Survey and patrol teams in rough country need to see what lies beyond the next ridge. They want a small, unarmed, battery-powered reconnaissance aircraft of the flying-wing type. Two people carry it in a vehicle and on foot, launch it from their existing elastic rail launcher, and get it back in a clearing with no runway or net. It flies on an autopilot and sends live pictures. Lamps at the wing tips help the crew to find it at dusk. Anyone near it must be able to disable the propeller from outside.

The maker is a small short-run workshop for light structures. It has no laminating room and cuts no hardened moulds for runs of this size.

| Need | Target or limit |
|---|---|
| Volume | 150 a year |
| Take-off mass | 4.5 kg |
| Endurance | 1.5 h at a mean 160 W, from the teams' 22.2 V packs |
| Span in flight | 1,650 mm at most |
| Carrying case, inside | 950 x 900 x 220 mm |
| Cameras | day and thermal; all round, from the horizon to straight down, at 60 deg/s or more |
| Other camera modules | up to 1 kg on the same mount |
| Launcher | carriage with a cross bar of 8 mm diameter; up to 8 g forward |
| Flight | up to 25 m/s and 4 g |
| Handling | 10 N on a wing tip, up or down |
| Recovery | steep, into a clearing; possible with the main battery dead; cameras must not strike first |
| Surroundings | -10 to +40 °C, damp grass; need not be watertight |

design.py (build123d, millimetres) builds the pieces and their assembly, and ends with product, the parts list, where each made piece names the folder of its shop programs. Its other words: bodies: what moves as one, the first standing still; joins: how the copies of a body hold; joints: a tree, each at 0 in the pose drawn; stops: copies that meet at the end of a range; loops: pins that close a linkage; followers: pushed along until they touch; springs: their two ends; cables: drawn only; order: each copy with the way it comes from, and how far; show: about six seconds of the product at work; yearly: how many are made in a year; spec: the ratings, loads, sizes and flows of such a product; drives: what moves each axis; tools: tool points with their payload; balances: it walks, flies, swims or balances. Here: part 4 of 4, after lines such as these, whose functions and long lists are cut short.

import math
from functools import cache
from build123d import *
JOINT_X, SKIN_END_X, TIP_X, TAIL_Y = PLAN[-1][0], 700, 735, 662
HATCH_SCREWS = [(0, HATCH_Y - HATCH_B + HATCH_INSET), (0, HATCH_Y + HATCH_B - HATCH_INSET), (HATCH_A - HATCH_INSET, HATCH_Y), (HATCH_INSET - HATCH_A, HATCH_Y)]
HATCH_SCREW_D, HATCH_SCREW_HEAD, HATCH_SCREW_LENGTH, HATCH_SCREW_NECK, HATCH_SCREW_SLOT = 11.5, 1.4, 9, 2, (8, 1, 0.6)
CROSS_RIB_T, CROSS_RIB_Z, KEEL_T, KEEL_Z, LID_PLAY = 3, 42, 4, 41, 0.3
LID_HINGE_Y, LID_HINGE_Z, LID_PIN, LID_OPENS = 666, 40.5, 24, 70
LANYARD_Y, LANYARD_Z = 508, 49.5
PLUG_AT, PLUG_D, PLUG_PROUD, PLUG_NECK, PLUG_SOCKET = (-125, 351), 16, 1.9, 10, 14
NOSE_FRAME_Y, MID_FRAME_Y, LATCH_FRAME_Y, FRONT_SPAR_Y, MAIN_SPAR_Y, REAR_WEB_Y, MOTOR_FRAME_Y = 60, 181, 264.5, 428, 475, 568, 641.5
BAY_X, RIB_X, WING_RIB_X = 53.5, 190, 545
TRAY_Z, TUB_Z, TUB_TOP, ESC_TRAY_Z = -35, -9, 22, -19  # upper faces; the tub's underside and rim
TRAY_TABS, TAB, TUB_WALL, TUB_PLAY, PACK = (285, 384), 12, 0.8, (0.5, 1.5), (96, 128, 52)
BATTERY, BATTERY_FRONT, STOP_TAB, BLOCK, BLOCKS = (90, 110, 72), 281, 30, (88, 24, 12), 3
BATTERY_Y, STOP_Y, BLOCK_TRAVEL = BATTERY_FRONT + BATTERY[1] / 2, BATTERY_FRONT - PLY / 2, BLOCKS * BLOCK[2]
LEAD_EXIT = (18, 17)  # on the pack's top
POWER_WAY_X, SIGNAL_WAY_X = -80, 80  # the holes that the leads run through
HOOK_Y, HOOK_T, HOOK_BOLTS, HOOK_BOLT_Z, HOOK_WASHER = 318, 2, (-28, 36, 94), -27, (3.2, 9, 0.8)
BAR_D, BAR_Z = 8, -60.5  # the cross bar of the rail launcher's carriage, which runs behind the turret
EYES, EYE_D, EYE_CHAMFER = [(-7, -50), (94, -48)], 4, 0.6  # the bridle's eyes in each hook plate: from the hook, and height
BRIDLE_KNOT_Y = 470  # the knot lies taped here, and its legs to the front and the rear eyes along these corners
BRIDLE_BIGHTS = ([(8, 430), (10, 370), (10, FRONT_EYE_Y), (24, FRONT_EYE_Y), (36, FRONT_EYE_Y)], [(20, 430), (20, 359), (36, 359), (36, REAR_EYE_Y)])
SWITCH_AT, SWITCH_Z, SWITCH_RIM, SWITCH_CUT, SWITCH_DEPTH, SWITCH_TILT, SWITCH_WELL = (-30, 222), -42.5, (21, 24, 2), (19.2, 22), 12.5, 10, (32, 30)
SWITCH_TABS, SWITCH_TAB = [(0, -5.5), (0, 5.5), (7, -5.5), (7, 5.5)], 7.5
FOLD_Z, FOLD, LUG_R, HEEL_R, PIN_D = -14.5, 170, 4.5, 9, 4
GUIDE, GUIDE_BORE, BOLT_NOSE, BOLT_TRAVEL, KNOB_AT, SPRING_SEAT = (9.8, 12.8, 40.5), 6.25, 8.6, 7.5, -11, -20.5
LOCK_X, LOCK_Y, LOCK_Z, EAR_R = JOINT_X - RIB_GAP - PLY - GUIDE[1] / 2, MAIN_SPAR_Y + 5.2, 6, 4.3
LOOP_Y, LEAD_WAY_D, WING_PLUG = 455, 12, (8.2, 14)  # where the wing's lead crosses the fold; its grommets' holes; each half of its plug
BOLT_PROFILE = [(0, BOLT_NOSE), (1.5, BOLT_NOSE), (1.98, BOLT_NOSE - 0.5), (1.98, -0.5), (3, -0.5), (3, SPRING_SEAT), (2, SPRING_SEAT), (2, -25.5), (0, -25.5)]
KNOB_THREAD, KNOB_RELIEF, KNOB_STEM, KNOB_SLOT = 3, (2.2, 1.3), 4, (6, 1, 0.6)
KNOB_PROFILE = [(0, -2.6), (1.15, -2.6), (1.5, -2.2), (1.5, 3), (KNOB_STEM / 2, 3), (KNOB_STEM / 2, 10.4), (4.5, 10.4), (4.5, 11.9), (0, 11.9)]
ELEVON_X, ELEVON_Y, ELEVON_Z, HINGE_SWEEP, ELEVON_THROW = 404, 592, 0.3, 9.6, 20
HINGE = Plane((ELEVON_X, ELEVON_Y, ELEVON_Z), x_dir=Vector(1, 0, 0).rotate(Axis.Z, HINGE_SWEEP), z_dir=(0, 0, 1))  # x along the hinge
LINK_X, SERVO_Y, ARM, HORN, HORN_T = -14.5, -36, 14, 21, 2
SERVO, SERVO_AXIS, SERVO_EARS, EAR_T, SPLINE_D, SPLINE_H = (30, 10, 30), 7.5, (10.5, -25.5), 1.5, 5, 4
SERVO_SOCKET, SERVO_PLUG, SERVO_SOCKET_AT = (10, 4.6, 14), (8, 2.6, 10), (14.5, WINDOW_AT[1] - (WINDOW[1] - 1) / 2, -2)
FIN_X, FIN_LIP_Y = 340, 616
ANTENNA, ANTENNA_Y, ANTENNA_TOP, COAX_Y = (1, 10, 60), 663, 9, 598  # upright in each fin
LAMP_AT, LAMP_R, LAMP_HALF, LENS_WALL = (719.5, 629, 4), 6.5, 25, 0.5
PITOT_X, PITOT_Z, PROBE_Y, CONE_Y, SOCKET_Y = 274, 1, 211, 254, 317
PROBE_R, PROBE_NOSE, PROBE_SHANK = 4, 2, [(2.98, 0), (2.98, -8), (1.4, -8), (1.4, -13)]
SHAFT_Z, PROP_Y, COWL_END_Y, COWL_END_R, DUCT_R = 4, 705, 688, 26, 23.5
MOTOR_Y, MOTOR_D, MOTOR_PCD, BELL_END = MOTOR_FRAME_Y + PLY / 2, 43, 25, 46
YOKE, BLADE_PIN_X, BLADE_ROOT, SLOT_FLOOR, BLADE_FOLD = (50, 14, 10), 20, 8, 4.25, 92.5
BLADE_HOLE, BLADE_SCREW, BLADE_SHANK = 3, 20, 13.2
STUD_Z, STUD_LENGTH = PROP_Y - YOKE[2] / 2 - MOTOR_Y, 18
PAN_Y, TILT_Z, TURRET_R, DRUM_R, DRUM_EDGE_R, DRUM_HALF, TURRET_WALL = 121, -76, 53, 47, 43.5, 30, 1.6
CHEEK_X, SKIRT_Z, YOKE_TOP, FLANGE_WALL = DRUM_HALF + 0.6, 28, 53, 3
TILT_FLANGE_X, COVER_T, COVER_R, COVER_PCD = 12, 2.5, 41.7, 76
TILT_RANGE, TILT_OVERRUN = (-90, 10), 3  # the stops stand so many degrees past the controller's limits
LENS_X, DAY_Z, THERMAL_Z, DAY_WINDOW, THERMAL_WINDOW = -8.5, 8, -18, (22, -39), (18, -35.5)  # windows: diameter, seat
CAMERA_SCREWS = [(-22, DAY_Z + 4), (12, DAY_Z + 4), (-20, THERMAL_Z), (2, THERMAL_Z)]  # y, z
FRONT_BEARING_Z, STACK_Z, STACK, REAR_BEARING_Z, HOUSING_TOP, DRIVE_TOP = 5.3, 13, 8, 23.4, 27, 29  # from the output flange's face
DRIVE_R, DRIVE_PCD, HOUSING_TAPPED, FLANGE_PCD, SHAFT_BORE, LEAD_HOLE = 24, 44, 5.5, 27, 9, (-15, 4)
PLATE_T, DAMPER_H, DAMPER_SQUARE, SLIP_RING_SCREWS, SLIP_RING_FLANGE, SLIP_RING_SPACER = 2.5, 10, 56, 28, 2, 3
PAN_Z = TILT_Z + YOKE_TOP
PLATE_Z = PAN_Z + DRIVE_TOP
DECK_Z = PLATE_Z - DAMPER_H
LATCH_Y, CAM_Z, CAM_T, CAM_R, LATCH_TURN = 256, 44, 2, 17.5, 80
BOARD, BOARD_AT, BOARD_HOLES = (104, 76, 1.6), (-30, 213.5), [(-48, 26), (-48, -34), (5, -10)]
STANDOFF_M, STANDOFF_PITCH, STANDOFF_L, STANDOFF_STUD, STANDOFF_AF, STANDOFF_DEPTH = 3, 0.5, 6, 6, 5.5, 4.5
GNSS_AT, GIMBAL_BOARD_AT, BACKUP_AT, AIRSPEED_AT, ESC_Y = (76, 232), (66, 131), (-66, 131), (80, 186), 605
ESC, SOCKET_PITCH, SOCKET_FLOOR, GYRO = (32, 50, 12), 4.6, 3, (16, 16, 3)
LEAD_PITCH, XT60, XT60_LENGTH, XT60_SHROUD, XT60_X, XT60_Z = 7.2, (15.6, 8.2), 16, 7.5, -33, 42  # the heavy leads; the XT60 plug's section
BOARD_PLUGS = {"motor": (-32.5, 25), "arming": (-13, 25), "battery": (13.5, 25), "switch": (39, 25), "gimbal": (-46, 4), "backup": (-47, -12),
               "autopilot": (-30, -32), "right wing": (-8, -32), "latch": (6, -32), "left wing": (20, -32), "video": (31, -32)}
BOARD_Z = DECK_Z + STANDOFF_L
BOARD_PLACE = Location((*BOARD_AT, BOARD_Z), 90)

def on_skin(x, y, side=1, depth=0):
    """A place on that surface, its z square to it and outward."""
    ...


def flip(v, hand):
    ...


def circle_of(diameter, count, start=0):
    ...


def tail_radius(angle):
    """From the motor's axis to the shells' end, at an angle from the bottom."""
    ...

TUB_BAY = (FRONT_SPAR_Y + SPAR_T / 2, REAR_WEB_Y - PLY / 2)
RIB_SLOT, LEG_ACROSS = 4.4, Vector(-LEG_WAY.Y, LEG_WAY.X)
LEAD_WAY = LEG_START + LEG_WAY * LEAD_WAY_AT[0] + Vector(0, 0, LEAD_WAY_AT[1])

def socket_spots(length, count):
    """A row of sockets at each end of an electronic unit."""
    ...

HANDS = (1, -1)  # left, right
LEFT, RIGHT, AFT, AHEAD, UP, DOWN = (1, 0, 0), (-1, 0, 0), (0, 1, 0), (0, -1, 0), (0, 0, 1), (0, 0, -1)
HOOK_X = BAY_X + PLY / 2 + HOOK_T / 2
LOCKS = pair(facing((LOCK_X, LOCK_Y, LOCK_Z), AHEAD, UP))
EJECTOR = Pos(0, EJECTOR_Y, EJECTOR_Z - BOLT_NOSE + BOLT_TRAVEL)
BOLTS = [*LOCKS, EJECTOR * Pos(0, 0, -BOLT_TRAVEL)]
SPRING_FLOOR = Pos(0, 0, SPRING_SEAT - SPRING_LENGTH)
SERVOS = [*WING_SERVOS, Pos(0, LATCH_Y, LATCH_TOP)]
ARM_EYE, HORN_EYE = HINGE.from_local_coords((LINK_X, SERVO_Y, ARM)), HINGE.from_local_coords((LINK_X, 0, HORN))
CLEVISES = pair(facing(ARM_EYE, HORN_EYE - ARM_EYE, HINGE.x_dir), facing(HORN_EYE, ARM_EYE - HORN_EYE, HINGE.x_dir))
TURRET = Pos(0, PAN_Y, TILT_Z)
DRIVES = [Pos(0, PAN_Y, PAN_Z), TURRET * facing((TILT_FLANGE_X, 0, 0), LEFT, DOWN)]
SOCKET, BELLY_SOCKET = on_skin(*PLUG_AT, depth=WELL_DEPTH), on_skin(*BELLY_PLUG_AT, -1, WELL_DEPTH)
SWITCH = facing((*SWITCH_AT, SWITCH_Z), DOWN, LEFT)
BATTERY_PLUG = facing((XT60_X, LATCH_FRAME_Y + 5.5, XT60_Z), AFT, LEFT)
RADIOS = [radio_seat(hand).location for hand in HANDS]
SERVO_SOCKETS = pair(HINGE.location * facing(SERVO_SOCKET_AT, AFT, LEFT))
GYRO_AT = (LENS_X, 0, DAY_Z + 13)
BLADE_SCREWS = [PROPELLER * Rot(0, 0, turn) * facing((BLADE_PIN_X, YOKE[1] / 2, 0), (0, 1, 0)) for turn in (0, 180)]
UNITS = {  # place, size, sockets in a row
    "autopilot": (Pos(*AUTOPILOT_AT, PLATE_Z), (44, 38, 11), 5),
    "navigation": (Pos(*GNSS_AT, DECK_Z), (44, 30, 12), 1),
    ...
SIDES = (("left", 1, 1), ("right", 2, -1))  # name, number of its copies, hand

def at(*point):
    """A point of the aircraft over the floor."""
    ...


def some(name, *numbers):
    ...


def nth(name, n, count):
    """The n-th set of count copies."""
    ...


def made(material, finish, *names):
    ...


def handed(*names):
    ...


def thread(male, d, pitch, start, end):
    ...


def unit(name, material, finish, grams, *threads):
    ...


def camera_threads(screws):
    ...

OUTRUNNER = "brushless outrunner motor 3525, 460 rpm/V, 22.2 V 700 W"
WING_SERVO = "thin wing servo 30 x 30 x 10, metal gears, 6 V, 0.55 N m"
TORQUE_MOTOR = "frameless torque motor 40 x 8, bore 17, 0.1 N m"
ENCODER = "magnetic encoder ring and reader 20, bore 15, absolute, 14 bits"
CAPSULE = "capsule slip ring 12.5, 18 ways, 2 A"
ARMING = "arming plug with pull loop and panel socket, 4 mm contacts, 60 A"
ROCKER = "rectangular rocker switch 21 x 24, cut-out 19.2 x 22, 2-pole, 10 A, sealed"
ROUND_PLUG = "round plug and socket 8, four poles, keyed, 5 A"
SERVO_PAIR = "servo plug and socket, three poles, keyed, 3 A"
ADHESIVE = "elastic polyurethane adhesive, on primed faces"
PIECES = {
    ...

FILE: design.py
    **made("aluminium 6061-T6", "aluminium", "Camera plate", "Idler seat", "Drive housing", "Drive cap", "Drive shaft", "Rotor spacer", "Drum cover", "Pitot cone", "Pitot probe"),
    **made("stainless steel 303", "stainless steel", "Hatch screw", "Hinge pin", "Spring bolt", "Bolt knob"),
    **made("stainless steel 304", "stainless steel", "Lock spring", "Lid spring"),
    **made("FR4", "green", "Power board"),
    **{name: {"bought": size} for name, size in {
        "Hook screw": "ISO7380 M3x12", "Tub screw": "ISO7380 M3x6", "Damper screw": "ISO7380 M3x6", "Screw M2x4": "ISO4762 M2x4", "Drive screw": "ISO4762 M2x8", "Screw M3x8": "ISO4762 M3x8",
        "Board screw": "ISO7380 M3x5", "Camera screw": "ISO10642 M2x6", "Servo screw": "ISO10642 M2x12", "Cover screw": "ISO10642 M2.5x6", "Flange screw": "ISO10642 M3x6",
        "Lock nut": "ISO10511 M3", "Propeller nut": "ISO7040 M6", "Jam nut": "ISO4032 M2", "Nut M3": "ISO4032 M3", "Blade nut": "ISO10511 M3",
        "Radio screw": "ISO7380 M3x6", "Hatch washer": "NYLON M4", "Horn washer": "ISO7089 M2.5", "Insert M2": "INSERT M2x3", "Insert M2.5": "INSERT M2.5x4", "Insert M3": "INSERT M3x4", "Insert M4": "INSERT M4x6",
        "Rivet": "RIVET 3x5.5", "E-clip": "DIN6799 3.2", "Push rod": "ROD M2x20", "Clevis pin": "ISO2338 1.5x5", "Elevon pin": "ISO2338 2x16",
        "Lid pin": "ISO2338 3x24", "Wing dowel": "ISO2338 4x14", "Lamp": "LED 3", "Idler bearing outer": "BEARING 6800", "Idler bearing inner": "BEARING 6800"}.items()},
    "Hatch seal": unit("foam sealing tape 2.5 x 1.5, self-adhesive", "foam", "black foam", 1),
    "Lid seal": unit("extra-soft closed-cell foam sealing tape 3 x 3, 5 kPa when squeezed by a third, self-adhesive", "foam", "black foam", 1),
    **{name: unit(ADHESIVE, "rubber", "grey rubber", grams) for name, grams in {"Lower spar bead": 11, "Upper spar bead": 9, **dict.fromkeys(handed("lower bead", "upper bead"), 2.5)}.items()},
    "Blade screw": unit("socket cap bolt M3 x 20 with a plain shank of 13, class 12.9, zinc flake", "steel", "zinc steel", 1.6, thread(True, 3, 0.5, (0, 0, -BLADE_SHANK), (0, 0, -BLADE_SCREW))),
    "Large washer": unit("large or penny washer ISO7093 M3, 9 x 0.8, zinc steel", "mild steel", "zinc steel", 0.35),
    "Slip ring spacer": unit("plain nylon sleeve, bore 2.2, outside 4, length 3", "pa6", "natural white nylon", 0.03),
    "Fold grommet": unit("rubber grommet, bore 8, for a hole of 12 in 3 mm", "rubber EPDM", "black rubber", 0.55),
    "Spar grommet": unit("rubber grommet, bore 8, for a hole of 12 in 2.5 mm", "rubber EPDM", "black rubber", 0.5),
    "Cap grommet": unit("rubber grommet, bore 2.4, for a hole of 4 in 3 mm", "rubber EPDM", "black rubber", 0.1),
    "Lead grommet": unit("rubber grommet for a 30 mm hole, 30 x 24, 2 mm panel", "rubber", "black rubber", 4.2),
    "Axle bush": unit("silicone tube 6 x 4, cut to 10", "silicone", "white rubber", 0.2),
    "Board spacer": unit("male-female hexagon standoff M3 x 6 + 6, 5.5 across flats, brass", "brass", "brass", 1.41,
                         thread(True, 3, 0.5, (0, 0, -0.75), (0, 0, -STANDOFF_STUD)), thread(False, 3, 0.5, (0, 0, STANDOFF_L), (0, 0, STANDOFF_L - STANDOFF_DEPTH))),
    "Damper": unit("rubber buffer mount 8 x 10 M3, stud 8 mm and tapped hole", "silicone on steel plates", "black rubber", 2,
                   thread(True, 3, 0.5, (0, 0, 0), (0, 0, -8)), thread(False, 3, 0.5, (0, 0, DAMPER_H), (0, 0, DAMPER_H - 4.5))),
    "Motor base": unit(OUTRUNNER, "aluminium", "black anodised aluminium", 30, *[thread(False, 3, 0.5, (*p, 0), (*p, 6)) for p in circle_of(MOTOR_PCD, 4, 45)]),
    "Motor windings": unit(OUTRUNNER, "copper on laminated steel", "copper", 90),
    "Motor bell": unit(OUTRUNNER, "steel with neodymium magnets", "aluminium", 70, thread(True, 6, 1, (0, 0, STUD_Z), (0, 0, STUD_Z + STUD_LENGTH))),
    "Blade": unit("folding propeller blade 13 x 8, pusher, root 8, bore 3", "carbon-epoxy", "black plastic", 10),
    "Servo case": unit(WING_SERVO, "aluminium and plastic", "black plastic", 24),
    "Servo output": unit(WING_SERVO, "steel", "steel", 1, thread(False, 2, 0.4, (0, 0, SPLINE_H - 0.15), (0, 0, SPLINE_H - 6))),
    "Servo arm": unit("splined servo arm 14, aluminium", "aluminium", "aluminium", 0.5),
    "Clevis": unit("clevis M2, 16 long, for a pin of 1.5", "aluminium", "aluminium", 0.5, thread(False, 2, 0.4, (0, 0, 14), (0, 0, 6))),
    "Front bearing outer": unit("ball bearing 6704 ZZ, 20 x 27 x 4", "steel", "steel", 4),
    "Front bearing inner": unit("ball bearing 6704 ZZ, 20 x 27 x 4", "steel", "steel", 2),
    "Rear bearing outer": unit("ball bearing 6702 ZZ, 15 x 21 x 4", "steel", "steel", 2.5),
    "Rear bearing inner": unit("ball bearing 6702 ZZ, 15 x 21 x 4", "steel", "steel", 1),
    "Gimbal stator": unit(TORQUE_MOTOR, "laminated silicon steel", "steel", 29.5),
    "Gimbal windings": unit(TORQUE_MOTOR, "copper, potted", "copper", 30),
    "Gimbal rotor": unit(TORQUE_MOTOR, "steel ring with neodymium magnets", "nickel", 22.4),
    "Encoder ring": unit(ENCODER, "steel", "blackened steel", 1.5),
    "Encoder reader": unit(ENCODER, "FR4", "green", 0.5),
    "Slip ring": unit(CAPSULE, "plastic", "black plastic", 8),
    "Slip ring rotor": unit(CAPSULE, "plastic and gold contacts", "black plastic", 3),
    "Day camera": unit("zoom block camera 10x, 12 V 3 W", "aluminium and glass", "black anodised aluminium", 65, *camera_threads(CAMERA_SCREWS[:2])),
    "Thermal camera": unit("thermal camera core 640 x 512, 12 V 1 W", "aluminium and germanium", "black anodised aluminium", 35, *camera_threads(CAMERA_SCREWS[2:])),
    "Camera gyro": unit("gimbal inertial sensor board 16 x 16, three-axis rate gyro, 5 V 0.05 W", "FR4", "green", 1.5),
    "Day window": unit("optical glass window 22 x 1.5", "glass", "clear", 1.5),
    "Thermal window": unit("germanium window 18 x 1.5", "germanium", "blackened steel", 2),  # dark to the eye, clear to its camera
    "Autopilot": unit("flight controller with inertial sensors and barometer, 30.5 mm holes, 5 V 2 W", "FR4 and aluminium", "black plastic", 25),
    "Navigation receiver": unit("satellite navigation receiver with compass, 5 V 0.5 W", "FR4 and ceramic", "black plastic", 30),
    "Gimbal controller": unit("two-axis brushless gimbal controller with gyro input, 12 to 26 V, 2 A peak a motor", "FR4 and aluminium", "black plastic", 22),
    "Command radio": unit("telemetry and command radio modem, 5 V 3 W", "FR4 and aluminium", "aluminium", 35),
    "Video transmitter": unit("video transmitter, 12 V 6 W", "FR4 and aluminium", "aluminium", 40),
    "Antenna": unit("printed dipole antenna 60 x 10 with coaxial lead", "FR4", "green", 2),
    "Airspeed sensor": unit("differential pressure airspeed sensor, 5 V 0.1 W", "FR4", "black plastic", 5),
    "Speed controller": unit("brushless speed controller 22.2 V 60 A with brake and heat sink", "FR4 and aluminium", "black plastic", 50),
    "Battery": unit("lithium battery pack 6S 22.2 V 12 Ah with protection board, fuse, thermistor and lifting tape", "lithium cells", "blue plastic", 1450),
    "Backup pack": unit("NiMH receiver pack 4.8 V 400 mAh with resettable fuse", "NiMH cells", "green plastic", 35),
    "Battery strap": {**unit("hook-and-loop battery strap 20 x 400", "fabric", "black fabric", 5), "flexible": True},
    "Battery socket": unit("XT60 connector pair, 60 A", "PA6 and brass", "yellow plastic", 3.5),
    "Battery plug": unit("XT60 connector pair, 60 A", "PA6 and brass", "yellow plastic", 3.5),
    "Master switch": unit(ROCKER, "pa66", "black plastic", 4.9),
    "Switch rocker": unit(ROCKER, "pa66", "black plastic", 1.6),
    "Wing plug": unit(ROUND_PLUG, "PA6 and brass", "black plastic", 1.2),
    "Wing socket": unit(ROUND_PLUG, "PA6 and brass", "black plastic", 1.2),
    "Servo plug": unit(SERVO_PAIR, "PA6 and brass", "black plastic", 0.3),
    "Servo socket": unit(SERVO_PAIR, "PA6 and brass", "black plastic", 0.6),
    "Parachute": unit("packed parachute 1.8 m with riser, four-leg bridle and lanyard", "fabric", "orange fabric", 250),
    "Arming socket": unit(ARMING, "PA6 and brass", "black plastic", 8),
    "Arming plug": unit(ARMING, "PA6 and brass", "#3f8f4a plastic", 4),
}
PIECES["Hatch screw"]["threads"] = [thread(True, 4, 0.7, (0, 0, -HATCH_SCREW_NECK), (0, 0, -HATCH_SCREW_LENGTH))]
PIECES["Bolt knob"]["threads"] = [thread(True, KNOB_THREAD, 0.5, (0, 0, KNOB_PROFILE[3][1] - KNOB_RELIEF[1]), (0, 0, KNOB_PROFILE[0][1]))]
PIECES["Spring bolt"]["threads"] = [thread(False, KNOB_THREAD, 0.5, (BOLT_PROFILE[4][0], 0, KNOB_AT), (-BOLT_PROFILE[4][0], 0, KNOB_AT))]


# ---------------------------------------------------------------- bodies and joints
def drive_fixed(n):
    return [f"{name}-{n}" for name in ("Drive housing", "Drive cap", "Cap grommet", "Front bearing outer", "Rear bearing outer", "Gimbal stator", "Gimbal windings", "Encoder reader")] + nth("Drive screw", n, 4)


def drive_turning(n):
    return [f"{name}-{n}" for name in ("Drive shaft", "Front bearing inner", "Rear bearing inner", "Rotor spacer", "Gimbal rotor", "Encoder ring")] + nth("Flange screw", n, 4)


def servo_turning(n):
    return [f"Servo output-{n}", f"Horn washer-{n}", f"Screw M2x4-{n}"]


def wing_bodies(side, n, hand):
    own = [f"{side.title()} {name}-1" for name in ("lower skin", "upper skin", "wing spar", "servo bay", "servo cover", "fairing", "tip", "outer strip", "lower bead", "upper bead")]
    single = [f"{name}-{n}" for name in ("Stub spar", "Lock cheek", "Stow cheek", "Spar grommet", "Root rib", "Wing dowel", "Wing rib", "Elevon web", "Elevon hinge",
                                         "Servo case", "Servo plug", "Servo socket", "Wing plug", "Wing socket")]
    double = [copy for name in ("Hinge cheek", "Elevon pin", "Insert M2", "Servo screw", "Hinge pin", "E-clip", "Lens", "Lamp") for copy in nth(name, n, 2)]
    return {f"{side} wing": own + single + double + nth("Rivet", n, 4) + [f"Fold grommet-{2 * n}"],
            f"{side} elevon": [f"{side.title()} elevon-1"],
            f"{side} servo arm": [f"Servo arm-{n}", *servo_turning(n)],
            f"{side} push rod": [f"Push rod-{n}", *nth("Clevis", n, 2), *nth("Clevis pin", n, 2), *nth("Jam nut", n, 2)],
            f"{side} lock": [f"Spring bolt-{n}", f"Bolt knob-{n}"],
            f"{side} blade": [f"Blade-{n}"]}


BODIES = {
    "airframe": ["Lower shell-1"],
    "propeller": ["Motor bell-1", "Propeller yoke-1", "Propeller nut-1", *some("Blade screw", 1, 2), *some("Blade nut", 1, 2)],
    **wing_bodies(*SIDES[0]), **wing_bodies(*SIDES[1]),
    "turret": [*drive_turning(1), *drive_fixed(2), "Slip ring rotor-1", "Turret yoke-1", "Turret cheek-1", "Idler seat-1", "Idler bearing outer-1",
               *some("Insert M3", 1, 2), *some("Screw M3x8", 5, 6)],
    "camera": [*drive_turning(2), "Camera drum-1", "Drum cover-1", "Axle bush-1", "Idler bearing inner-1", "Day camera-1", "Thermal camera-1", "Camera gyro-1", "Day window-1", "Thermal window-1",
               *nth("Insert M2.5", 1, 3), *nth("Cover screw", 1, 3), *nth("Camera screw", 1, 4)],
    "latch": ["Latch cam-1", *servo_turning(3)],
    "lid": ["Lid-1", "Lid tongue-1"],
    "ejector": ["Spring bolt-3", "Bolt knob-3"],
    "arming plug": ["Arming plug-1"],  # the belly's is shown in its socket, like the battery's plug
    "rocker": ["Switch rocker-1"],
}


def joint(name, kind, on, moves, point, axis, **more):
    return {"name": name, "type": kind, "on": on, "moves": moves, "at": at(point), "axis": tuple(Vector(axis)), **more}


def hinge_axis(hand):
    """A positive turn lowers the trailing edge of either elevon."""
    return flip(HINGE.x_dir, hand) * -hand


def wing_joints(side, n, hand):
    wing = f"{side} wing"
    return [
        joint(f"{side} lock", "slide", "airframe", f"{side} lock", (hand * LOCK_X, LOCK_Y, LOCK_Z), AFT, range=[0, BOLT_TRAVEL]),
        joint(f"{side} fold", "hinge", "airframe", wing, (hand * JOINT_X, MAIN_SPAR_Y, FOLD_Z), (0, hand, 0), range=[0, FOLD], after={f"{side} lock": BOLT_TRAVEL},
              lifted=True, holds_by=[f"Spring bolt-{n}", f"Lock cheek-{n}"]),
        joint(f"{side} elevon", "hinge", wing, f"{side} elevon", flip(HINGE.origin, hand), hinge_axis(hand), range=[-ELEVON_THROW, ELEVON_THROW]),
        joint(f"{side} servo", "hinge", wing, f"{side} servo arm", flip(HINGE.from_local_coords((LINK_X, SERVO_Y, 0)), hand), hinge_axis(hand)),
        joint(f"{side} clevis", "hinge", f"{side} servo arm", f"{side} push rod", flip(ARM_EYE, hand), hinge_axis(hand)),
        joint(f"{side} blade", "hinge", "propeller", f"{side} blade", (hand * BLADE_PIN_X, PROP_Y, SHAFT_Z), (0, 0, hand), range=[0, BLADE_FOLD], holds_by="load"),
    ]


JOINTS = [
    joint("propeller", "hinge", "airframe", "propeller", (0, PROP_Y, SHAFT_Z), AFT),  # it turns only in the air: on the launcher the blades could strike the rail
    *wing_joints(*SIDES[0]), *wing_joints(*SIDES[1]),
    joint("pan", "hinge", "airframe", "turret", (0, PAN_Y, PAN_Z), UP),
    joint("tilt", "hinge", "turret", "camera", (0, PAN_Y, TILT_Z), RIGHT, range=list(TILT_RANGE)),
    joint("latch", "hinge", "airframe", "latch", (0, LATCH_Y, CAM_Z), UP, range=[0, LATCH_TURN]),
    joint("lid", "hinge", "airframe", "lid", (0, LID_HINGE_Y, LID_HINGE_Z), RIGHT, range=[0, LID_OPENS], after={"latch": LATCH_TURN}, holds_by="load"),
    joint("ejector", "slide", "airframe", "ejector", EJECTOR.position, UP, range=[0, BOLT_TRAVEL]),
    joint("arming plug", "slide", "airframe", "arming plug", SOCKET.position, Plane(SOCKET).z_dir, range=[0, 20], loose=True),
    joint("master switch", "hinge", "airframe", "rocker", (SWITCH * Pos(0, 0, SWITCH_RIM[2] / 2)).position, Plane(SWITCH).y_dir, range=[0, 2 * SWITCH_TILT]),
]


def wing_stops(side, n, hand):
    spars = [f"{side.title()} wing spar-1", "Main spar-1"]
    return [*({"joint": f"{side} fold", "at": end, "between": spars} for end in (0, FOLD)),
            *({"joint": f"{side} lock", "at": end, "between": [f"Bolt knob-{n}", f"Bolt guide-{n}"]} for end in (0, BOLT_TRAVEL)),
            *({"joint": f"{side} blade", "at": end, "between": [f"Blade-{n}", "Propeller yoke-1"]} for end in (0, BLADE_FOLD))]


STOPS = [*wing_stops(*SIDES[0]), *wing_stops(*SIDES[1]),
         {"joint": "lid", "at": LID_OPENS, "between": ["Lid tongue-1", "Cowl-1"]},
         *({"joint": "ejector", "at": end, "between": ["Bolt knob-3", "Bolt guide-3"]} for end in (0, BOLT_TRAVEL))]
SPRINGS = [{"copy": copy, "from": ["airframe", at((guide * SPRING_FLOOR).position)], "to": [body, at((bolt * Pos(0, 0, SPRING_SEAT)).position)]}
           for copy, body, guide, bolt in zip(("Lock spring-1", "Lock spring-2", "Lid spring-1"), ("left lock", "right lock", "ejector"), (*LOCKS, EJECTOR), BOLTS)]
SERVO_RATED, SERVO_PEAK, SERVO_SPEED, LINK_RATIO = 0.2, 0.55, 400, HORN / ARM
DRIVEN = [
    {"joint": "propeller", "by": ["Motor base-1", "Motor bell-1"], "rated": 0.45, "peak": 0.62, "speed": 8500 * 6},
    *({"joint": f"{side} elevon", "by": [f"Servo case-{n}", f"Servo output-{n}"], "rated": SERVO_RATED * LINK_RATIO, "peak": SERVO_PEAK * LINK_RATIO, "speed": SERVO_SPEED / LINK_RATIO}
      for side, n, _ in SIDES),
    *({"joint": name, "by": [f"Gimbal stator-{n}", f"Gimbal rotor-{n}"], "rated": 0.1, "peak": 0.2, "speed": 90} for n, name in enumerate(("pan", "tilt"), 1)),
    {"joint": "latch", "by": ["Servo case-3", "Servo output-3"], "rated": SERVO_RATED, "peak": SERVO_PEAK, "speed": SERVO_SPEED},
]


# ---------------------------------------------------------------- joins
def joined(how, piece, *others):
    return [[other, piece, how] for other in others]


def wing_joins(side, n, hand):
    own = lambda name: f"{side.title()} {name}-1"
    lower, upper, spar, bay, tip, fin = map(own, ("lower skin", "upper skin", "wing spar", "servo bay", "tip", "fin"))
    inner = [f"{name}-{n}" for name in ("Battery wall", "Tub wall", "Nose rib", "Rear rib", "Joint rib")]
    outer = [spar, bay, tip, own("outer strip"), *(f"{name}-{n}" for name in ("Stub spar", "Root rib", "Wing rib", "Elevon web"))]
    (inner_pin, outer_pin), (joint_grommet, root_grommet) = nth("Elevon pin", n, 2), nth("Fold grommet", n, 2)
    return [
        *joined("glue", "Lower shell-1", *inner, fin, own("inner strip")), *joined("glue", "Upper shell-1", *inner[2:], fin, *map(own, ("inner strip", "lock plate", "tongue frame"))),
        *joined("glue", f"Battery wall-{n}", "Battery tray-1", "Latch frame-1", "Front spar-1"),
        *joined("glue", f"Tub wall-{n}", "Front spar-1", "Rear web-1"),
        *joined("glue", f"Joint rib-{n}", f"Joint gasket-{n}", f"Bolt guide-{n}", "Rear web-1"), [f"Antenna-{n}", fin, "glue"], ["Lid seal-1", own("tongue frame"), "glue"],
        *joined("glue", lower, upper, own("lower bead"), *outer), *joined("glue", upper, own("fairing"), own("upper bead"), *outer), *joined("glue", spar, own("lower bead"), own("upper bead")),
        *joined("glue", f"Root rib-{n}", f"Wing dowel-{n}", bay), *joined("glue", tip, *nth("Lens", n, 2), *nth("Lamp", n, 2)), [f"Elevon hinge-{n}", f"Elevon web-{n}", "glue"],
        *joined("press", bay, *nth("Insert M2", n, 2)), *joined("glue", bay, inner_pin, f"Servo socket-{n}"), [outer_pin, tip, "glue"],
        [f"Spar grommet-{n}", spar, "snap"], [joint_grommet, f"Joint rib-{n}", "snap"], [root_grommet, f"Root rib-{n}", "snap"], [f"Wing plug-{n}", root_grommet, "press"],
        [f"Radio plate-{n}", ("Command radio-1", "Video transmitter-1")[n - 1], "glue"],  # with thermal adhesive
        *([pin, clevis, "press"] for pin, clevis in zip(nth("Clevis pin", n, 2), nth("Clevis", n, 2))),
        *([clip, pin, "snap"] for clip, pin in zip(nth("E-clip", n, 2), nth("Hinge pin", n, 2))),
    ]


def drive_joins(n):
    housing, cap, shaft = (f"Drive {name}-{n}" for name in ("housing", "cap", "shaft"))
    return [*joined("glue", shaft, f"Front bearing inner-{n}", f"Rear bearing inner-{n}", f"Gimbal rotor-{n}", f"Encoder ring-{n}"),
            *joined("glue", housing, f"Front bearing outer-{n}", f"Gimbal stator-{n}"), [f"Encoder reader-{n}", cap, "glue"], [f"Cap grommet-{n}", cap, "snap"]]


FRAMES = ["Latch frame-1", "Rear web-1", "Motor frame-1", "Nose strip-1", "Cowl-1", "Pitot socket-1"]
# Screws without a nylon insert or washer go in with thread locker
JOINS = [
    *joined("glue", "Lower shell-1", "Upper shell-1", "Nose frame-1", "Mid frame-1", *FRAMES, "Lower spar bead-1", "Switch well-1", "Belly well-1", "Radio frame-1"),
    *joined("glue", "Upper shell-1", *FRAMES, "Upper spar bead-1", "Hatch frame-1", "Lid frame-1", "Arming well-1"),
    *([spar, bead, "glue"] for spar in ("Front spar-1", "Main spar-1") for bead in ("Lower spar bead-1", "Upper spar bead-1")),
    ["Arming socket-1", "Arming well-1", "glue"], ["Arming socket-2", "Belly well-1", "glue"], ["Master switch-1", "Switch well-1", "snap"], *joined("press", "Radio frame-1", *some("Insert M3", 3, 4, 5, 6, 7)),
    ["Hatch seal-1", "Hatch frame-1", "glue"], ["Lid seal-1", "Lid frame-1", "glue"], *joined("press", "Hatch frame-1", *nth("Insert M4", 1, 4)),
    *joined("glue", "Deck-1", "Nose frame-1", "Mid frame-1", "Latch frame-1", "Navigation receiver-1", "Gimbal controller-1", "Backup pack-1", "Airspeed sensor-1"),
    *joined("glue", "Controller tray-1", "Rear web-1", "Motor frame-1", "Speed controller-1"),
    *joined("glue", "Latch frame-1", "Latch bracket-1", "Bolt guide-3", "Battery socket-1"), *joined("glue", "Pitot cone-1", "Pitot socket-1", "Pitot probe-1"),
    ["Parachute-1", "Parachute tub-1", "rests"], ["Lid tongue-1", "Lid-1", "glue"], ["Lid pin-1", "Cowl-1", "glue"],
    *joined("glue", "Battery tray-1", "Battery stop-1", *nth("Battery block", 1, BLOCKS)),
    *([strap, held, "tie"] for strap in some("Battery strap", 1, 2) for held in ("Battery-1", "Battery tray-1")),
    *joined("snap", "Front spar-1", *nth("Lead grommet", 1, 2)), *joined("snap", "Main spar-1", *nth("Lead grommet", 2, 2)),
    *joined("press", "Latch bracket-1", *nth("Insert M2", 3, 2)),
    *wing_joins(*SIDES[0]), *wing_joins(*SIDES[1]), *drive_joins(1), *drive_joins(2),
    *joined("press", "Turret cheek-1", *some("Insert M3", 1, 2)), *joined("glue", "Idler seat-1", "Turret cheek-1", "Idler bearing outer-1"),  # the seat cures on the axle, and so in line
    ["Axle bush-1", "Drum cover-1", "glue"], ["Camera gyro-1", "Day camera-1", "glue"],
    *joined("press", "Camera drum-1", *nth("Insert M2.5", 1, 3)), *joined("glue", "Camera drum-1", "Day window-1", "Thermal window-1"),
    ["Slip ring rotor-1", "Drive shaft-1", "glue"],
]


# ---------------------------------------------------------------- order of assembly
def put(copies, way=None, travel=40, **more):
    step = {"put": [copies] if isinstance(copies, str) else copies, **more}
    return {**step, "from": tuple(Vector(way)), "travel": travel} if way else step


def group(name, *steps):
    return {"group": name, "steps": list(steps)}


def along(place):
    return Plane(place).z_dir


def side_steps(side, n, hand):
    out, inward = (hand, 0, 0), (-hand, 0, 0)
    return [group(f"{side} radio", put(f"Radio plate-{n}"), put(("Command radio-1", "Video transmitter-1")[n - 1], along(RADIOS[n - 1]))),
            group(f"{side} wall", put(f"Battery wall-{n}"), put(f"Launch hook-{n}", out), put(nth("Large washer", n, 3), inward), put(nth("Hook screw", n, 3), inward),
                  put(nth("Lock nut", n, 3), out)),
            group(f"{side} joint rib", put(f"Joint rib-{n}"), put(f"Fold grommet-{2 * n - 1}", out, 12)),
            group(f"{side} fin", put(f"{side.title()} fin-1"), put(f"Antenna-{n}", DOWN, 70))]


def bolt_steps(n, spring):
    way = along(BOLTS[n - 1])
    return group(f"bolt {n}", put(f"Bolt guide-{n}"), put(spring, way, 50), put(f"Spring bolt-{n}", way, 50))


def servo_steps(n, horn):
    way = along(SERVOS[n - 1])
    return group(f"servo {n}", put([f"Servo case-{n}", f"Servo output-{n}"]), put(horn, way), put(f"Horn washer-{n}", way), put(f"Screw M2x4-{n}", way))


def spar_steps(name, spar, cheeks, rivets):
    return group(name, put(spar), put(cheeks[0], AHEAD), put(cheeks[1], AFT), put(rivets, AHEAD))


def wing_steps(side, n, hand):
    own, outward, inward = lambda name: f"{side.title()} {name}-1", flip(HINGE.x_dir, hand), (-hand, 0, 0)
    (inner_pin, outer_pin), (front_clevis, rear_clevis), rod = nth("Elevon pin", n, 2), nth("Clevis", n, 2), along(CLEVISES[2 * n - 2])
    return [
        spar_steps(f"{side} stub", f"Stub spar-{n}", nth("Hinge cheek", n, 2), nth("Rivet", 2 * n - 1, 2)),
        spar_steps(f"{side} spar", own("wing spar"), [f"Lock cheek-{n}", f"Stow cheek-{n}"], nth("Rivet", 2 * n, 2)),
        group(f"{side} bay", put(own("servo bay")), put(nth("Insert M2", n, 2), DOWN), put([f"Servo socket-{n}", f"Servo plug-{n}"], -along(SERVO_SOCKETS[n - 1]), 20)),
        group(f"{side} root rib", put(f"Root rib-{n}"), put(f"Fold grommet-{2 * n}", inward, 12)),
        group(f"{side} elevon", put(own("elevon")), put(f"Elevon hinge-{n}", -flip(HINGE.y_dir, hand), 15)),
        group(f"{side} tip", put(own("tip")), put(outer_pin, -outward), *(put(f"{name}-{2 * n - upper}", way) for upper, way in ((1, UP), (0, DOWN)) for name in ("Lamp", "Lens"))),
        group(f"{side} rod", put(f"Push rod-{n}"), put(f"Jam nut-{2 * n - 1}", -rod), put(f"Jam nut-{2 * n}", rod), put(front_clevis, -rod), put(rear_clevis, rod)),
        servo_steps(n, f"Servo arm-{n}"),
        group(f"{side} wing", put(own("lower skin")), put(own("outer strip"), UP), put(own("lower bead"), in_place="poured"), put([f"@{side} stub", f"@{side} spar"], UP),
              put(f"@{side} root rib", inward), put(f"Wing rib-{n}", UP), put(f"@{side} bay", UP), put(f"Wing dowel-{n}", inward), put(f"Spar grommet-{n}", flip(LEG_ACROSS, hand), 12),
              put([f"Wing plug-{n}", f"Wing socket-{n}"], inward), put(f"Elevon web-{n}", UP), put(f"@{side} elevon", UP), put(inner_pin, -outward),
              put(own("upper bead"), in_place="poured"), put(own("upper skin"), UP),
              put(f"@{side} tip", outward), put(f"@servo {n}", DOWN), put(own("servo cover"), DOWN), put(nth("Servo screw", n, 2), DOWN),
              put(f"@{side} rod", UP), put(nth("Clevis pin", n, 2), outward, 15), put(own("fairing"), UP, 60)),
    ]


def drive_steps(n):
    way, one = along(DRIVES[n - 1]), lambda *names: [f"{name}-{n}" for name in names]
    return [group(f"cap {n}", put(one("Drive cap")), put(one("Rear bearing outer", "Rear bearing inner"), -way), put(one("Encoder reader", "Cap grommet"), way)),
            group(f"drive {n}", put(one("Drive housing")), put(one("Front bearing outer", "Front bearing inner"), way), put(one("Drive shaft"), -way), put(one("Rotor spacer"), way),
                  put(one("Gimbal stator", "Gimbal windings"), way), put(one("Gimbal rotor"), way), put(f"@cap {n}", way), put(one("Encoder ring"), way))]


def fold_steps(side, n, hand):
    drawn_back = {copy: (0, BOLT_TRAVEL, 0) for copy in BODIES[f"{side} lock"]}
    return [put(f"Joint gasket-{n}", (hand, 0, 0)), put(f"@{side} wing", (hand, 0, 0), aside=drawn_back), put(nth("Hinge pin", n, 2), AHEAD, 15), put(nth("E-clip", n, 2), DOWN, 15)]


HATCH_WAYS = [along(on_skin(*spot)) for spot in HATCH_SCREWS]
ORDER = [
    *side_steps(*SIDES[0]), *side_steps(*SIDES[1]),
    group("front spar", put("Front spar-1"), put(nth("Lead grommet", 1, 2), AFT, 12)), group("main spar", put("Main spar-1"), put(nth("Lead grommet", 2, 2), AFT, 12)),
    group("radio frame", put("Radio frame-1"), *(put(nth("Insert M3", n, 2), -along(radio), 15) for n, radio in enumerate(RADIOS, 2)), put("Insert M3-7", UP, 15)),
    group("battery bay", put("Battery tray-1"), put("Battery stop-1", UP), put("@left wall", LEFT), put("@right wall", RIGHT)),
    bolt_steps(1, "Lock spring-1"), bolt_steps(2, "Lock spring-2"), bolt_steps(3, "Lid spring-1"), servo_steps(3, "Latch cam-1"),
    group("ejector", put("@bolt 3"), put("Bolt knob-3", LEFT)),
    group("latch frame", put("Latch frame-1"), put("Latch bracket-1", AHEAD), put(nth("Insert M2", 3, 2), AHEAD)),
    group("deck", put("Deck-1"), put(nth("Damper", 1, 8), UP), put(nth("Board spacer", 1, 3), UP), put(some("Lock nut", *range(7, 15)) + nth("Nut M3", 1, 3), DOWN),
          put(["Power board-1", "Camera plate-1", "Autopilot-1"], UP), put(nth("Board screw", 1, 7) + nth("Damper screw", 1, 4), UP),
          put(["Navigation receiver-1", "Gimbal controller-1", "Backup pack-1", "Airspeed sensor-1"], UP)),
    group("motor", put("Motor frame-1"), put(["Motor base-1", "Motor windings-1", "Motor bell-1"], AFT), put(nth("Screw M3x8", 1, 4), AHEAD),
          put("Controller tray-1", AHEAD), put("Speed controller-1", UP)),
    group("hatch frame", put("Hatch frame-1"), *(put(f"Insert M4-{n}", -way, 15) for n, way in enumerate(HATCH_WAYS, 1))),
    group("arming well", put("Arming well-1"), put("Arming socket-1", -along(SOCKET))),
    group("belly well", put("Belly well-1"), put("Arming socket-2", -along(BELLY_SOCKET))),
    group("top", put("Upper shell-1"), put(["@hatch frame", "Lid frame-1", "@arming well", *(f"{name}-1" for name in handed("lock plate"))], DOWN, 80),
          put([f"{name}-1" for name in handed("tongue frame")], DOWN, 80), put(["Hatch seal-1", "Lid seal-1"], UP)),
    group("pitot", put("Pitot cone-1"), put("Pitot probe-1", AHEAD)),
    group("lid", put("Lid-1"), put("Lid tongue-1", DOWN)),
    *wing_steps(*SIDES[0]), *wing_steps(*SIDES[1]), *drive_steps(1), *drive_steps(2),
    group("cameras", put("Drum cover-1"), put("Axle bush-1", RIGHT), put(["Day camera-1", "Thermal camera-1"], LEFT), put(nth("Camera screw", 1, 4), RIGHT),
          put("Camera gyro-1", UP)),
    group("drum", put("Camera drum-1"), put(nth("Insert M2.5", 1, 3), RIGHT), put(["Day window-1", "Thermal window-1"], AHEAD), put("@drive 2", LEFT),
          put(nth("Flange screw", 2, 4), RIGHT, 60), put("@cameras", RIGHT, 60), put(nth("Cover screw", 1, 3), RIGHT)),
    group("cheek", put("Turret cheek-1"), put(some("Insert M3", 1, 2), UP), put("Idler seat-1", LEFT), put(["Idler bearing outer-1", "Idler bearing inner-1"], LEFT)),
    group("turret", put("Turret yoke-1"), put("@drive 1", UP), put(nth("Flange screw", 1, 4), DOWN, 120), put(some("Slip ring spacer", 1, 2), UP),
          put(["Slip ring-1", "Slip ring rotor-1"], UP), put(some("Drive screw", 9, 10), UP), put("@drum", RIGHT, 110), put(nth("Drive screw", 2, 4), LEFT),
          put("@cheek", RIGHT), put(some("Screw M3x8", 5, 6), UP)),
    group("propeller", put("Propeller yoke-1"), put("Blade-1", LEFT), put("Blade-2", RIGHT),
          *(step for n, screw in enumerate(BLADE_SCREWS, 1) for step in (put(f"Blade screw-{n}", along(screw)), put(f"Blade nut-{n}", -along(screw))))),

    put("Lower shell-1"), put(["Nose strip-1", "Left inner strip-1", "Right inner strip-1", "Switch well-1", "@radio frame"], UP, 120), put("Lower spar bead-1", in_place="poured"),
    put(["Nose frame-1", "Mid frame-1", "@front spar", "@main spar", "Rear web-1"], UP, 120), put(["Master switch-1", "Switch rocker-1"], DOWN), put("@deck", UP, 120),
    put("@latch frame", path=[(0, 3, 0.1), (0, 17, 4), (0, 0, 120)]), put("@belly well", UP, 120), put("@battery bay", UP, 130), put([*some("Tub wall", 1, 2), *some("Nose rib", 1, 2), *some("Rear rib", 1, 2)], UP, 120),
    put("@left joint rib", LEFT), put("@right joint rib", RIGHT), put(["@bolt 1", "@bolt 2"], path=[(0, 12, 0), (0, 0, 80)]),
    put("@motor", UP, 120), put(["@ejector", "Battery socket-1"], path=[(0, 14, 0), (0, 0, 80)]),
    put("Upper spar bead-1", in_place="poured"), put("@top", UP, 120), put(some("Bolt knob", 1, 2), UP),
    put(["Cowl-1", "@left fin", "@right fin"], AFT, 100), put("Pitot socket-1", AHEAD, 100), put("@pitot", AHEAD),
    *(step for (side, n, _), radio in zip(SIDES, RADIOS) for step in (put(f"@{side} radio", -along(radio)), put(nth("Radio screw", n, 2), -along(radio)))),
    put("Parachute tub-1", UP, 120), put("Large washer-7", UP, 80), put("Tub screw-1", UP, 80),
    *fold_steps(*SIDES[0]), *fold_steps(*SIDES[1]),
    put("@turret", DOWN, 120), put(nth("Drive screw", 1, 4), UP, 80),
    *(put(block, UP, 120) for block in nth("Battery block", 1, BLOCKS)), put("Battery-1", UP, 120), put(some("Battery strap", 1, 2), in_place="threaded"),
    put("Battery plug-1", path=[(0, 10, 0), (0, 0, 60)]), put("Parachute-1", UP, 100),
    put("Lid pin-1", LEFT), put("@lid", Vector(AHEAD).rotate(Axis.X, -30), 30, turn={"at": at(0, LID_HINGE_Y, LID_HINGE_Z), "axis": RIGHT, "angle": 30}),
    put("@servo 3", path=[(0, -15, 0), (20, 0, 5.5), (0, -65, 0), (0, 0, 90)]),
    put(some("Screw M2x4", 4, 5), path=[(0, -80, 0), (0, 0, 80)]),
    put("Hatch-1", UP), *(put(f"Hatch {name}-{n}", way) for n, way in enumerate(HATCH_WAYS, 1) for name in ("washer", "screw")),
    put("@propeller", AFT), put("Propeller nut-1", AFT), put("Arming plug-1", along(SOCKET)), put("Arming plug-2", along(BELLY_SOCKET)),
]


# ---------------------------------------------------------------- cables
def cable(d, finish, *corners):
    """A cable round its corners, each bent to 3.5 diameters; a name among them says on which body the next ones lie."""
    body, spots = "airframe", []
    for corner in corners:
        if isinstance(corner, str):
            body = corner
        else:
            spots.append((body, Vector(corner)))
    ways = [(b - a).normalized() for (_, a), (_, b) in zip(spots, spots[1:])]
    through = [(*spots[0], ways[0])]
    for (body, corner), before, after in zip(spots[1:], ways, ways[1:]):
        reach = max(3.5 * d * math.tan(math.radians(before.get_angle(after)) / 2), 1)
        through += [(body, corner - before * reach, before), (body, corner + after * reach, after)]
    through.append((*spots[-1], ways[-1]))
    return {"d": d, "finish": finish, "through": [[body, at(point), tuple(round(v, 4) for v in way)] for body, point, way in through]}


def plug(name, socket, rise):
    """From a unit's socket straight out."""
    place, size, count = UNITS[name]
    return [(place * Pos(*socket_spots(size[0], count)[socket], z)).position for z in (SOCKET_FLOOR, rise)]


def pad(name, z, aside=0):
    """From a plug of the power board straight up to z."""
    x, y = BOARD_PLUGS[name]
    return [(BOARD_PLACE * Pos(x + aside, y, level)).position for level in (BOARD[2], z - BOARD_Z)]


def terminals(socket, aside):
    """From behind an arming socket straight to its contact."""
    return [(socket * Pos(aside, 0, z)).position for z in (-PLUG_SOCKET - 15, -PLUG_SOCKET)]


def heavy_leads(pole, finish):
    """pole: 1 the lead on the left, -1 the one on the right."""
    aside, (exit_x, exit_y) = pole * LEAD_PITCH / 2, LEAD_EXIT
    pack, motor, arming = XT60_X + aside, POWER_WAY_X + aside, -70 + 2.5 * pole
    start = lambda name: pad(name, 40, aside)[0].Y
    terminal = [(PLUG_AT[0] + aside, 322 + 2 * pole, -7), *terminals(SOCKET, aside)] if pole > 0 else terminals(BELLY_SOCKET, aside)
    return [cable(3.6, finish, (exit_x - aside, BATTERY_Y + exit_y, XT60_Z), (exit_x - aside, 380 - aside, XT60_Z), (-18 + aside, 380 - aside, XT60_Z), (-18 + aside, 320, XT60_Z),
                  (pack, 294, XT60_Z), (pack, BATTERY_PLUG.position.Y + XT60_LENGTH / 2, XT60_Z)),
            cable(3.6, finish, *pad("battery", XT60_Z, -aside), (pack, 239.5 - 1.5 * pole, XT60_Z), (pack, BATTERY_PLUG.position.Y - XT60_LENGTH, XT60_Z)),
            cable(3.6, RED, *pad("arming", 40, aside), (arming, start("arming") + 20, 38), (arming, 255, 26), (arming, 286 + 2 * pole, 26), *terminal),
            cable(3.6, finish, *pad("motor", 40, aside), (motor, start("motor") + 18, 34), (motor, 240, 12), (motor, 280, 12), (motor, 310, -5), (motor, 496 - aside, -5),
                  (-58, 522 - 2 * aside, -14), (aside, 546 - 2 * aside, -14), (aside, ESC_Y - ESC[1] / 2, -14))]


def signal_way(across, high):
    """Through the latch frame's left window and aft through the front spar's grommet, so far off the middle of both."""
    x = SIGNAL_WAY_X + across
    return [(x, 250, 19 + high), (x, 280, 19 + high), (x, 330, high), (x, FRONT_SPAR_Y + 8, high)]


def tail_way(across, high):
    """The same, and on through the main spar's grommet."""
    return [*signal_way(across, high)[:-1], (SIGNAL_WAY_X + across, MAIN_SPAR_Y + 14, high)]


def wing_leads(side, n, hand):
    """One lead of four cores to each wing's plug. Between the spars it stores 75 mm; the fold takes 43 of them."""
    wing, socket = f"{side} wing", JOINT_X + 2 * WING_PLUG[1]
    turn = lambda *corners: [c if isinstance(c, str) else flip(c, hand) for c in corners]
    slack = [(150, LOOP_Y - 3, 0), *((170 + 26 * k, LOOP_Y - 3 + 22 * (-1) ** k, 0) for k in range(7)), (350, LOOP_Y, 0), (JOINT_X - 12, LOOP_Y, 0), wing, (JOINT_X, LOOP_Y, 0)]
    if hand > 0:
        start = [*pad("left wing", 24), (SIGNAL_WAY_X + 7, 232, 14), *signal_way(7, -3)[1:-1], (SIGNAL_WAY_X + 7, LOOP_Y - 3, -3)]
    else:  # across under the tub
        start = [*pad("right wing", 30), (SIGNAL_WAY_X - 3, 222, 26), (SIGNAL_WAY_X - 3, 240, 24), (SIGNAL_WAY_X - 3, 256, 11), *signal_way(-3, -8)[1:-1], (SIGNAL_WAY_X - 3, LOOP_Y - 3, -8), (62, LOOP_Y - 3, -13), (-100, LOOP_Y - 3, -13)]
    x, y, z = SERVO_SOCKET_AT
    servo = [HINGE.from_local_coords((x, at_y, z)) for at_y in (y - SERVO_SOCKET[2] - 9, y - SERVO_SOCKET[2], y + 3, SERVO_Y - SERVO_AXIS - SERVO[0] / 2)]
    return [cable(3, BLACK, *start, *turn(*slack)),
            cable(2.4, BLACK, wing, *turn((socket, LOOP_Y + 1.5, 0), (434, LOOP_Y + 1.5, 0), LEAD_WAY - LEG_ACROSS * 12, LEAD_WAY + LEG_ACROSS * 12, *servo[:2])),
            cable(2.4, BLACK, wing, *turn(*servo[2:])),  # the servo's own lead
            cable(1.2, RED, wing, *turn((socket, LOOP_Y - 2, 0), (450, LOOP_Y - 2, 2), (WING_RIB_X - 10, 505, 2), (WING_RIB_X + 10, 505, 2), (680, 582, -0.2), (702, 585, -0.2),
                                        (LAMP_AT[0] - 1.25, 618, -0.6), (LAMP_AT[0] - 1.25, LAMP_AT[1], -0.6)))]  # it ends between the legs of both lamps


def antenna_lead(name, socket, hand):
    """Out through tub wall, rear rib and rear web, and up into the boom."""
    return cable(1.8, "copper", *plug(name, socket, 18), *(flip(corner, hand) for corner in (
        (62, 540, -18), (110, 519, -2), (RIB_X + 20, 519, -1), (FIN_X - 5, 540, 0), (FIN_X - 5, REAR_WEB_Y + 8, 0), (FIN_X, COAX_Y - 10, 0.5), (FIN_X, COAX_Y + 8, ANTENNA_TOP - 2),
        (FIN_X, ANTENNA_Y - ANTENNA[1] / 2, ANTENNA_TOP - 2))))


def pitot_hose(side, *start):
    """Total (-1) or static (1) pressure, through the nose rib and the latch frame to the sensor."""
    return cable(3, "clear", *start, (PITOT_X + 2.5 * side, 354 + 4 * side, PITOT_Z), (RIB_X + 24, 336, 2 + 2 * side), (RIB_X - 20, 336, 2 + 2 * side),
                 (120, 300, 7 + 2 * side), (120, 245, 7 + 2 * side), *plug("airspeed", 2 + (side < 0), 22 + 3 * side)[::-1])


def taped(side, *spots):
    """Corners of a cord that lies on the upper or the lower skin."""
    return [on_skin(x, y, side, -1.6).position for x, y in spots]


def round_tail(angle):
    """A corner of a cord that lies round the right side of the cowl, at an angle from the bottom."""
    reach = Vector(0, 0, -tail_radius(math.radians(angle)) - 1.6).rotate(Axis.Y, angle)
    return reach + Vector(0, TAIL_Y + 3, SHAFT_Z)


def in_turret(*corners):
    return [c if isinstance(c, str) else TURRET.position + Vector(c) for c in corners]

RED, BLACK, BLUE, PALE, CORD = "red rubber", "black rubber", "blue rubber", "white rubber", "white fabric"
PACK_TOP, BRIDLE_KNOT, RISER_Z = TUB_Z + TUB_WALL + PACK[2], taped(-1, (0, BRIDLE_KNOT_Y))[0], KEEL_Z + 0.5
ROTOR_END, OVER_DRUM, WINDINGS_END = YOKE_TOP + DRIVE_TOP + SLIP_RING_SPACER - 8, DRUM_R + 1.5, STACK_Z + STACK + 3.6
SLIP_RING_TOP, BARB_Y = PLATE_Z + SLIP_RING_SPACER + 20, CONE_Y - PROBE_SHANK[-1][1]

# Rails. 22.2 V, 38 A peak, from the battery through its XT60 and the shunt.
#   Propeller motor, 32 A: through both arming plugs, in series, to the 60 A speed controller, three phase leads; throttle and brake from the autopilot.
# 22.2 V, 10 A, behind one pole of the master switch: the four converters, and through a 5 A fuse and a 10 A plug the gimbal controller, 4 A peak.
#   Pan motor and encoder: gimbal controller, direct. Tilt motor, its encoder and the camera's gyro: flat cables behind the slip ring.
# 12 V, 3 A, converter U4: video transmitter, 0.5 A; both cameras, 0.35 A, through the gimbal's lead and the slip ring; 20 mA to keep the backup pack charged.
# 6 V, 3 A, twice, converters U2 and U3: one for each wing, its elevon servo, 2 A stalled, and its two lamps. A short in one wing leaves the other alone.
# Latch rail, 2 A: through diodes from either 6 V rail, or from the backup pack behind the switch's other pole. Latch servo and the autopilot's fail-safe.
# 5 V, 3 A, converter U1: autopilot, and through it navigation receiver, command radio and airspeed sensor. It reads both packs' voltages, and won't arm on a flat backup.
# Stop: either arming plug cuts the propeller, the master switch every other drive; in flight the autopilot brakes the motor, then opens the latch.
CABLES = [
    *heavy_leads(1, RED), *heavy_leads(-1, BLACK),
    cable(3.6, RED, *terminals(BELLY_SOCKET, LEAD_PITCH / 2)[::-1], (-120, 312, 16), (-129, 325, -7), *terminals(SOCKET, -LEAD_PITCH / 2)),  # from the belly's arming plug to the one on top
    *(cable(3, BLUE, (x, ESC_Y + ESC[1] / 2, -11), (x, MOTOR_Y, -11)) for x in (-3.5, 0, 3.5)),
    *(cable(2.4, RED, (SWITCH_AT[0], SWITCH_AT[1] + y, SWITCH_Z + SWITCH_DEPTH + SWITCH_TAB), (SWITCH_AT[0], SWITCH_AT[1] + y, -12), (-91, 239 + y, -12), (-91, 239 + y, 35),
            *pad("switch", 35, y / 2)[::-1]) for _, y in SWITCH_TABS[:2]),
    cable(1.6, PALE, *plug("autopilot", 4, 26), (SIGNAL_WAY_X + 3, 215, 30), *tail_way(3, 7), (60, 524, -13), (10, 545, -13), (10, ESC_Y - ESC[1] / 2, -14)),
    cable(2.5, BLACK, *pad("autopilot", 24), *plug("autopilot", 0, 18)[::-1]),
    cable(2.4, RED, *pad("backup", 34), (BACKUP_AT[0], BACKUP_AT[1] + 18, 30), (BACKUP_AT[0], BACKUP_AT[1] + 18, DECK_Z + 14)),
    cable(2.4, RED, *pad("gimbal", 25), *plug("gimbal", 5, 29)[::-1]),
    cable(2, RED, *pad("video", 20), (SIGNAL_WAY_X - 8, 244, 20), *tail_way(-8, 1)[1:], (60, 502, -13), (0, 502, -14), *plug("video", 0, 22)[::-1]),
    cable(2, BLACK, *pad("latch", 26), (-8, 232, 26), (-8, LATCH_Y - SERVO[1] / 2, 26)),
    cable(2, BLACK, *plug("autopilot", 5, 14), *plug("gimbal", 4, 20)[::-1]),
    cable(2, BLACK, *plug("autopilot", 9, 12), *plug("navigation", 0, 18)[::-1]),
    cable(2, BLACK, *plug("autopilot", 6, 12), *plug("airspeed", 0, 20)[::-1]),
    cable(2, BLACK, *plug("autopilot", 8, 18), (SIGNAL_WAY_X + 2, 212, 22), *tail_way(2, 0), (64, 497, -19), *plug("radio", 0, 18)[::-1]),
    antenna_lead("radio", 1, 1), antenna_lead("video", 3, -1),
    cable(2, BLACK, *plug("gimbal", 0, 26), (56, PAN_Y - 22, 22), (20, PAN_Y - 16, 22), (LEAD_HOLE[0], PAN_Y - 16, 22), (LEAD_HOLE[0], PAN_Y, 20), (LEAD_HOLE[0], PAN_Y, PAN_Z + WINDINGS_END)),
    cable(1.4, PALE, *plug("gimbal", 2, 22), (14, PAN_Y, 18), (14, PAN_Y, PLATE_Z + 1.8)),
    cable(2.4, BLACK, *plug("gimbal", 1, 36), (2, PAN_Y, 40), (2, PAN_Y, SLIP_RING_TOP)),
    cable(1.8, "copper", (-2, PAN_Y, SLIP_RING_TOP), (-2, PAN_Y, 42), (SIGNAL_WAY_X - 12, 215, 36), *tail_way(-4, 6), (60, 510, -13), (-10, 508, -13), *plug("video", 1, 18)[::-1]),
    cable(0.8, "copper", "turret", *in_turret((1, 1, ROTOR_END), (1, 1, OVER_DRUM), (45, 1, OVER_DRUM), (45, 0, -LEAD_HOLE[0]), (TILT_FLANGE_X + WINDINGS_END, 0, -LEAD_HOLE[0]))),
    cable(0.8, "copper", "turret", *in_turret((1, -1, ROTOR_END), (1, -1, OVER_DRUM), (47, -2, OVER_DRUM), (47, -2, -13), (TILT_FLANGE_X + DRIVE_TOP + 1.8, -2, -13))),
    cable(0.8, "copper", "turret", *in_turret((-1, 0, ROTOR_END), (-1, 0, OVER_DRUM), (-42.5, 0, OVER_DRUM), (-42.5, 0, 0), "camera", (LENS_X - 15.5, 0, 0))),
    cable(0.8, "copper", "turret", *in_turret((-1, 1.1, ROTOR_END), (-1, 1.1, OVER_DRUM), (-42.5, 1.1, OVER_DRUM), (-42.5, 1.1, 0), "camera", (-25.7, 1.1, 0),
                                               (-25.7, 1.1, GYRO_AT[2] + 1.5), (LENS_X - GYRO[0] / 2, 1.1, GYRO_AT[2] + 1.5))),
    cable(0.8, "copper", "camera", *in_turret((LENS_X, 18, 0), (LENS_X, 25, 0), (LENS_X, 25, THERMAL_Z), (LENS_X, 8, THERMAL_Z))),
    *wing_leads(*SIDES[0]), *wing_leads(*SIDES[1]),
    pitot_hose(-1, (PITOT_X, BARB_Y, PITOT_Z), (PITOT_X, 288, PITOT_Z), (PITOT_X - 2.5, 300, PITOT_Z)), pitot_hose(1, (PITOT_X + 2.5, SOCKET_Y - 12, PITOT_Z)),
    # The riser leaves under the tongue and is taped round the tail and along the belly, to the bridle's knot. The four legs, of aramid cord, are taped in bights;
    # pulled taut, they meet 180 under the balance point.
    cable(2, CORD, (-6, sum(TUB_BAY) / 2 + PACK[1] / 2 - 4, RISER_Z), (-6, 646, RISER_Z), (-10, 655.5, RISER_Z - 1), (-18.5, TAIL_Y + 3, 48.5), *map(round_tail, range(135, 20, -15)),
          *taped(-1, (-8, 652), (-4, 630), (-4, 570), (0, 560), (0, 520)), BRIDLE_KNOT),
    *(cable(2, CORD, BRIDLE_KNOT, *(flip(corner, hand) for corner in (*taped(-1, *bight), (HOOK_X + 3, HOOK_Y + y, z)))) for hand in HANDS for bight, (y, z) in zip(BRIDLE_BIGHTS, EYES)),
    *(cable(1.5, CORD, body, *((socket * Pos(x, y, z)).position for x, y, z in ((3.5, 3.5, 8), (9, 10, 8.5), (7, 24, 10), (-7, 24, 10), (-9, 10, 8.5), (-3.5, 3.5, 8))))
      for body, socket in (("arming plug", SOCKET), ("airframe", BELLY_SOCKET))),
    cable(1.5, CORD, (0, LANYARD_Y - 22, PACK_TOP), "lid", (0, LANYARD_Y - 9, LANYARD_Z), (0, LANYARD_Y + 9, LANYARD_Z), "airframe", (0, LANYARD_Y + 22, PACK_TOP)),
]

product = {
    "name": "Flying-wing observation aircraft",
    "yearly": 150,
    "pieces": PIECES,
    "bodies": BODIES,
    "joins": JOINS,
    "joints": JOINTS,
    "stops": STOPS,
    "loops": [{"between": [f"{side} push rod", f"{side} elevon"], "at": at(flip(HORN_EYE, hand)), "axis": tuple(hinge_axis(hand))} for side, _, hand in SIDES],
    "followers": [{"joint": "ejector", "between": ["Spring bolt-3", "Lid-1"], "toward": 1}],
    "springs": SPRINGS,
    "drives": DRIVEN,
    "tools": [{"on": "Camera plate-1", "at": at(0, PAN_Y, PLATE_Z), "payload_kg": 1}, {"on": "Camera drum-1", "at": at(LENS_X, PAN_Y - 20, TILT_Z), "payload_kg": 0.1}],
    "balances": True,
    "cables": CABLES,
    "order": ORDER,
    "show": [
        {"move": {"propeller": 720, "left elevon": -ELEVON_THROW, "right elevon": -ELEVON_THROW, "tilt": -45}, "seconds": 1.2, "steady": True},
        {"move": {"propeller": 1440, "left elevon": ELEVON_THROW, "pan": 90}, "seconds": 1.2, "steady": True},
        {"move": {"propeller": 2160, "left elevon": -ELEVON_THROW, "right elevon": ELEVON_THROW, "pan": -60, "tilt": -90}, "seconds": 1.2, "steady": True},
        {"move": {"propeller": 2520, "left elevon": 0, "right elevon": 0, "pan": 0, "tilt": 0}, "seconds": 0.8},
        {"move": {"left blade": 90, "right blade": 90, "latch": LATCH_TURN}, "seconds": 0.6},
        {"move": {"lid": LID_OPENS}, "seconds": 1},
    ],
    "spec": {"grams": 4500, "size": [2 * TIP_X, None, None], "volts": 22.2, "watts": 160, "run_hours": 1.5,
             "loads": [{"on": "Launch hook-1", "newtons": 200, "way": AHEAD, "at": at(HOOK_X, HOOK_Y - BAR_D / 2, BAR_Z)}]},  # half of a launch at 8 g
}
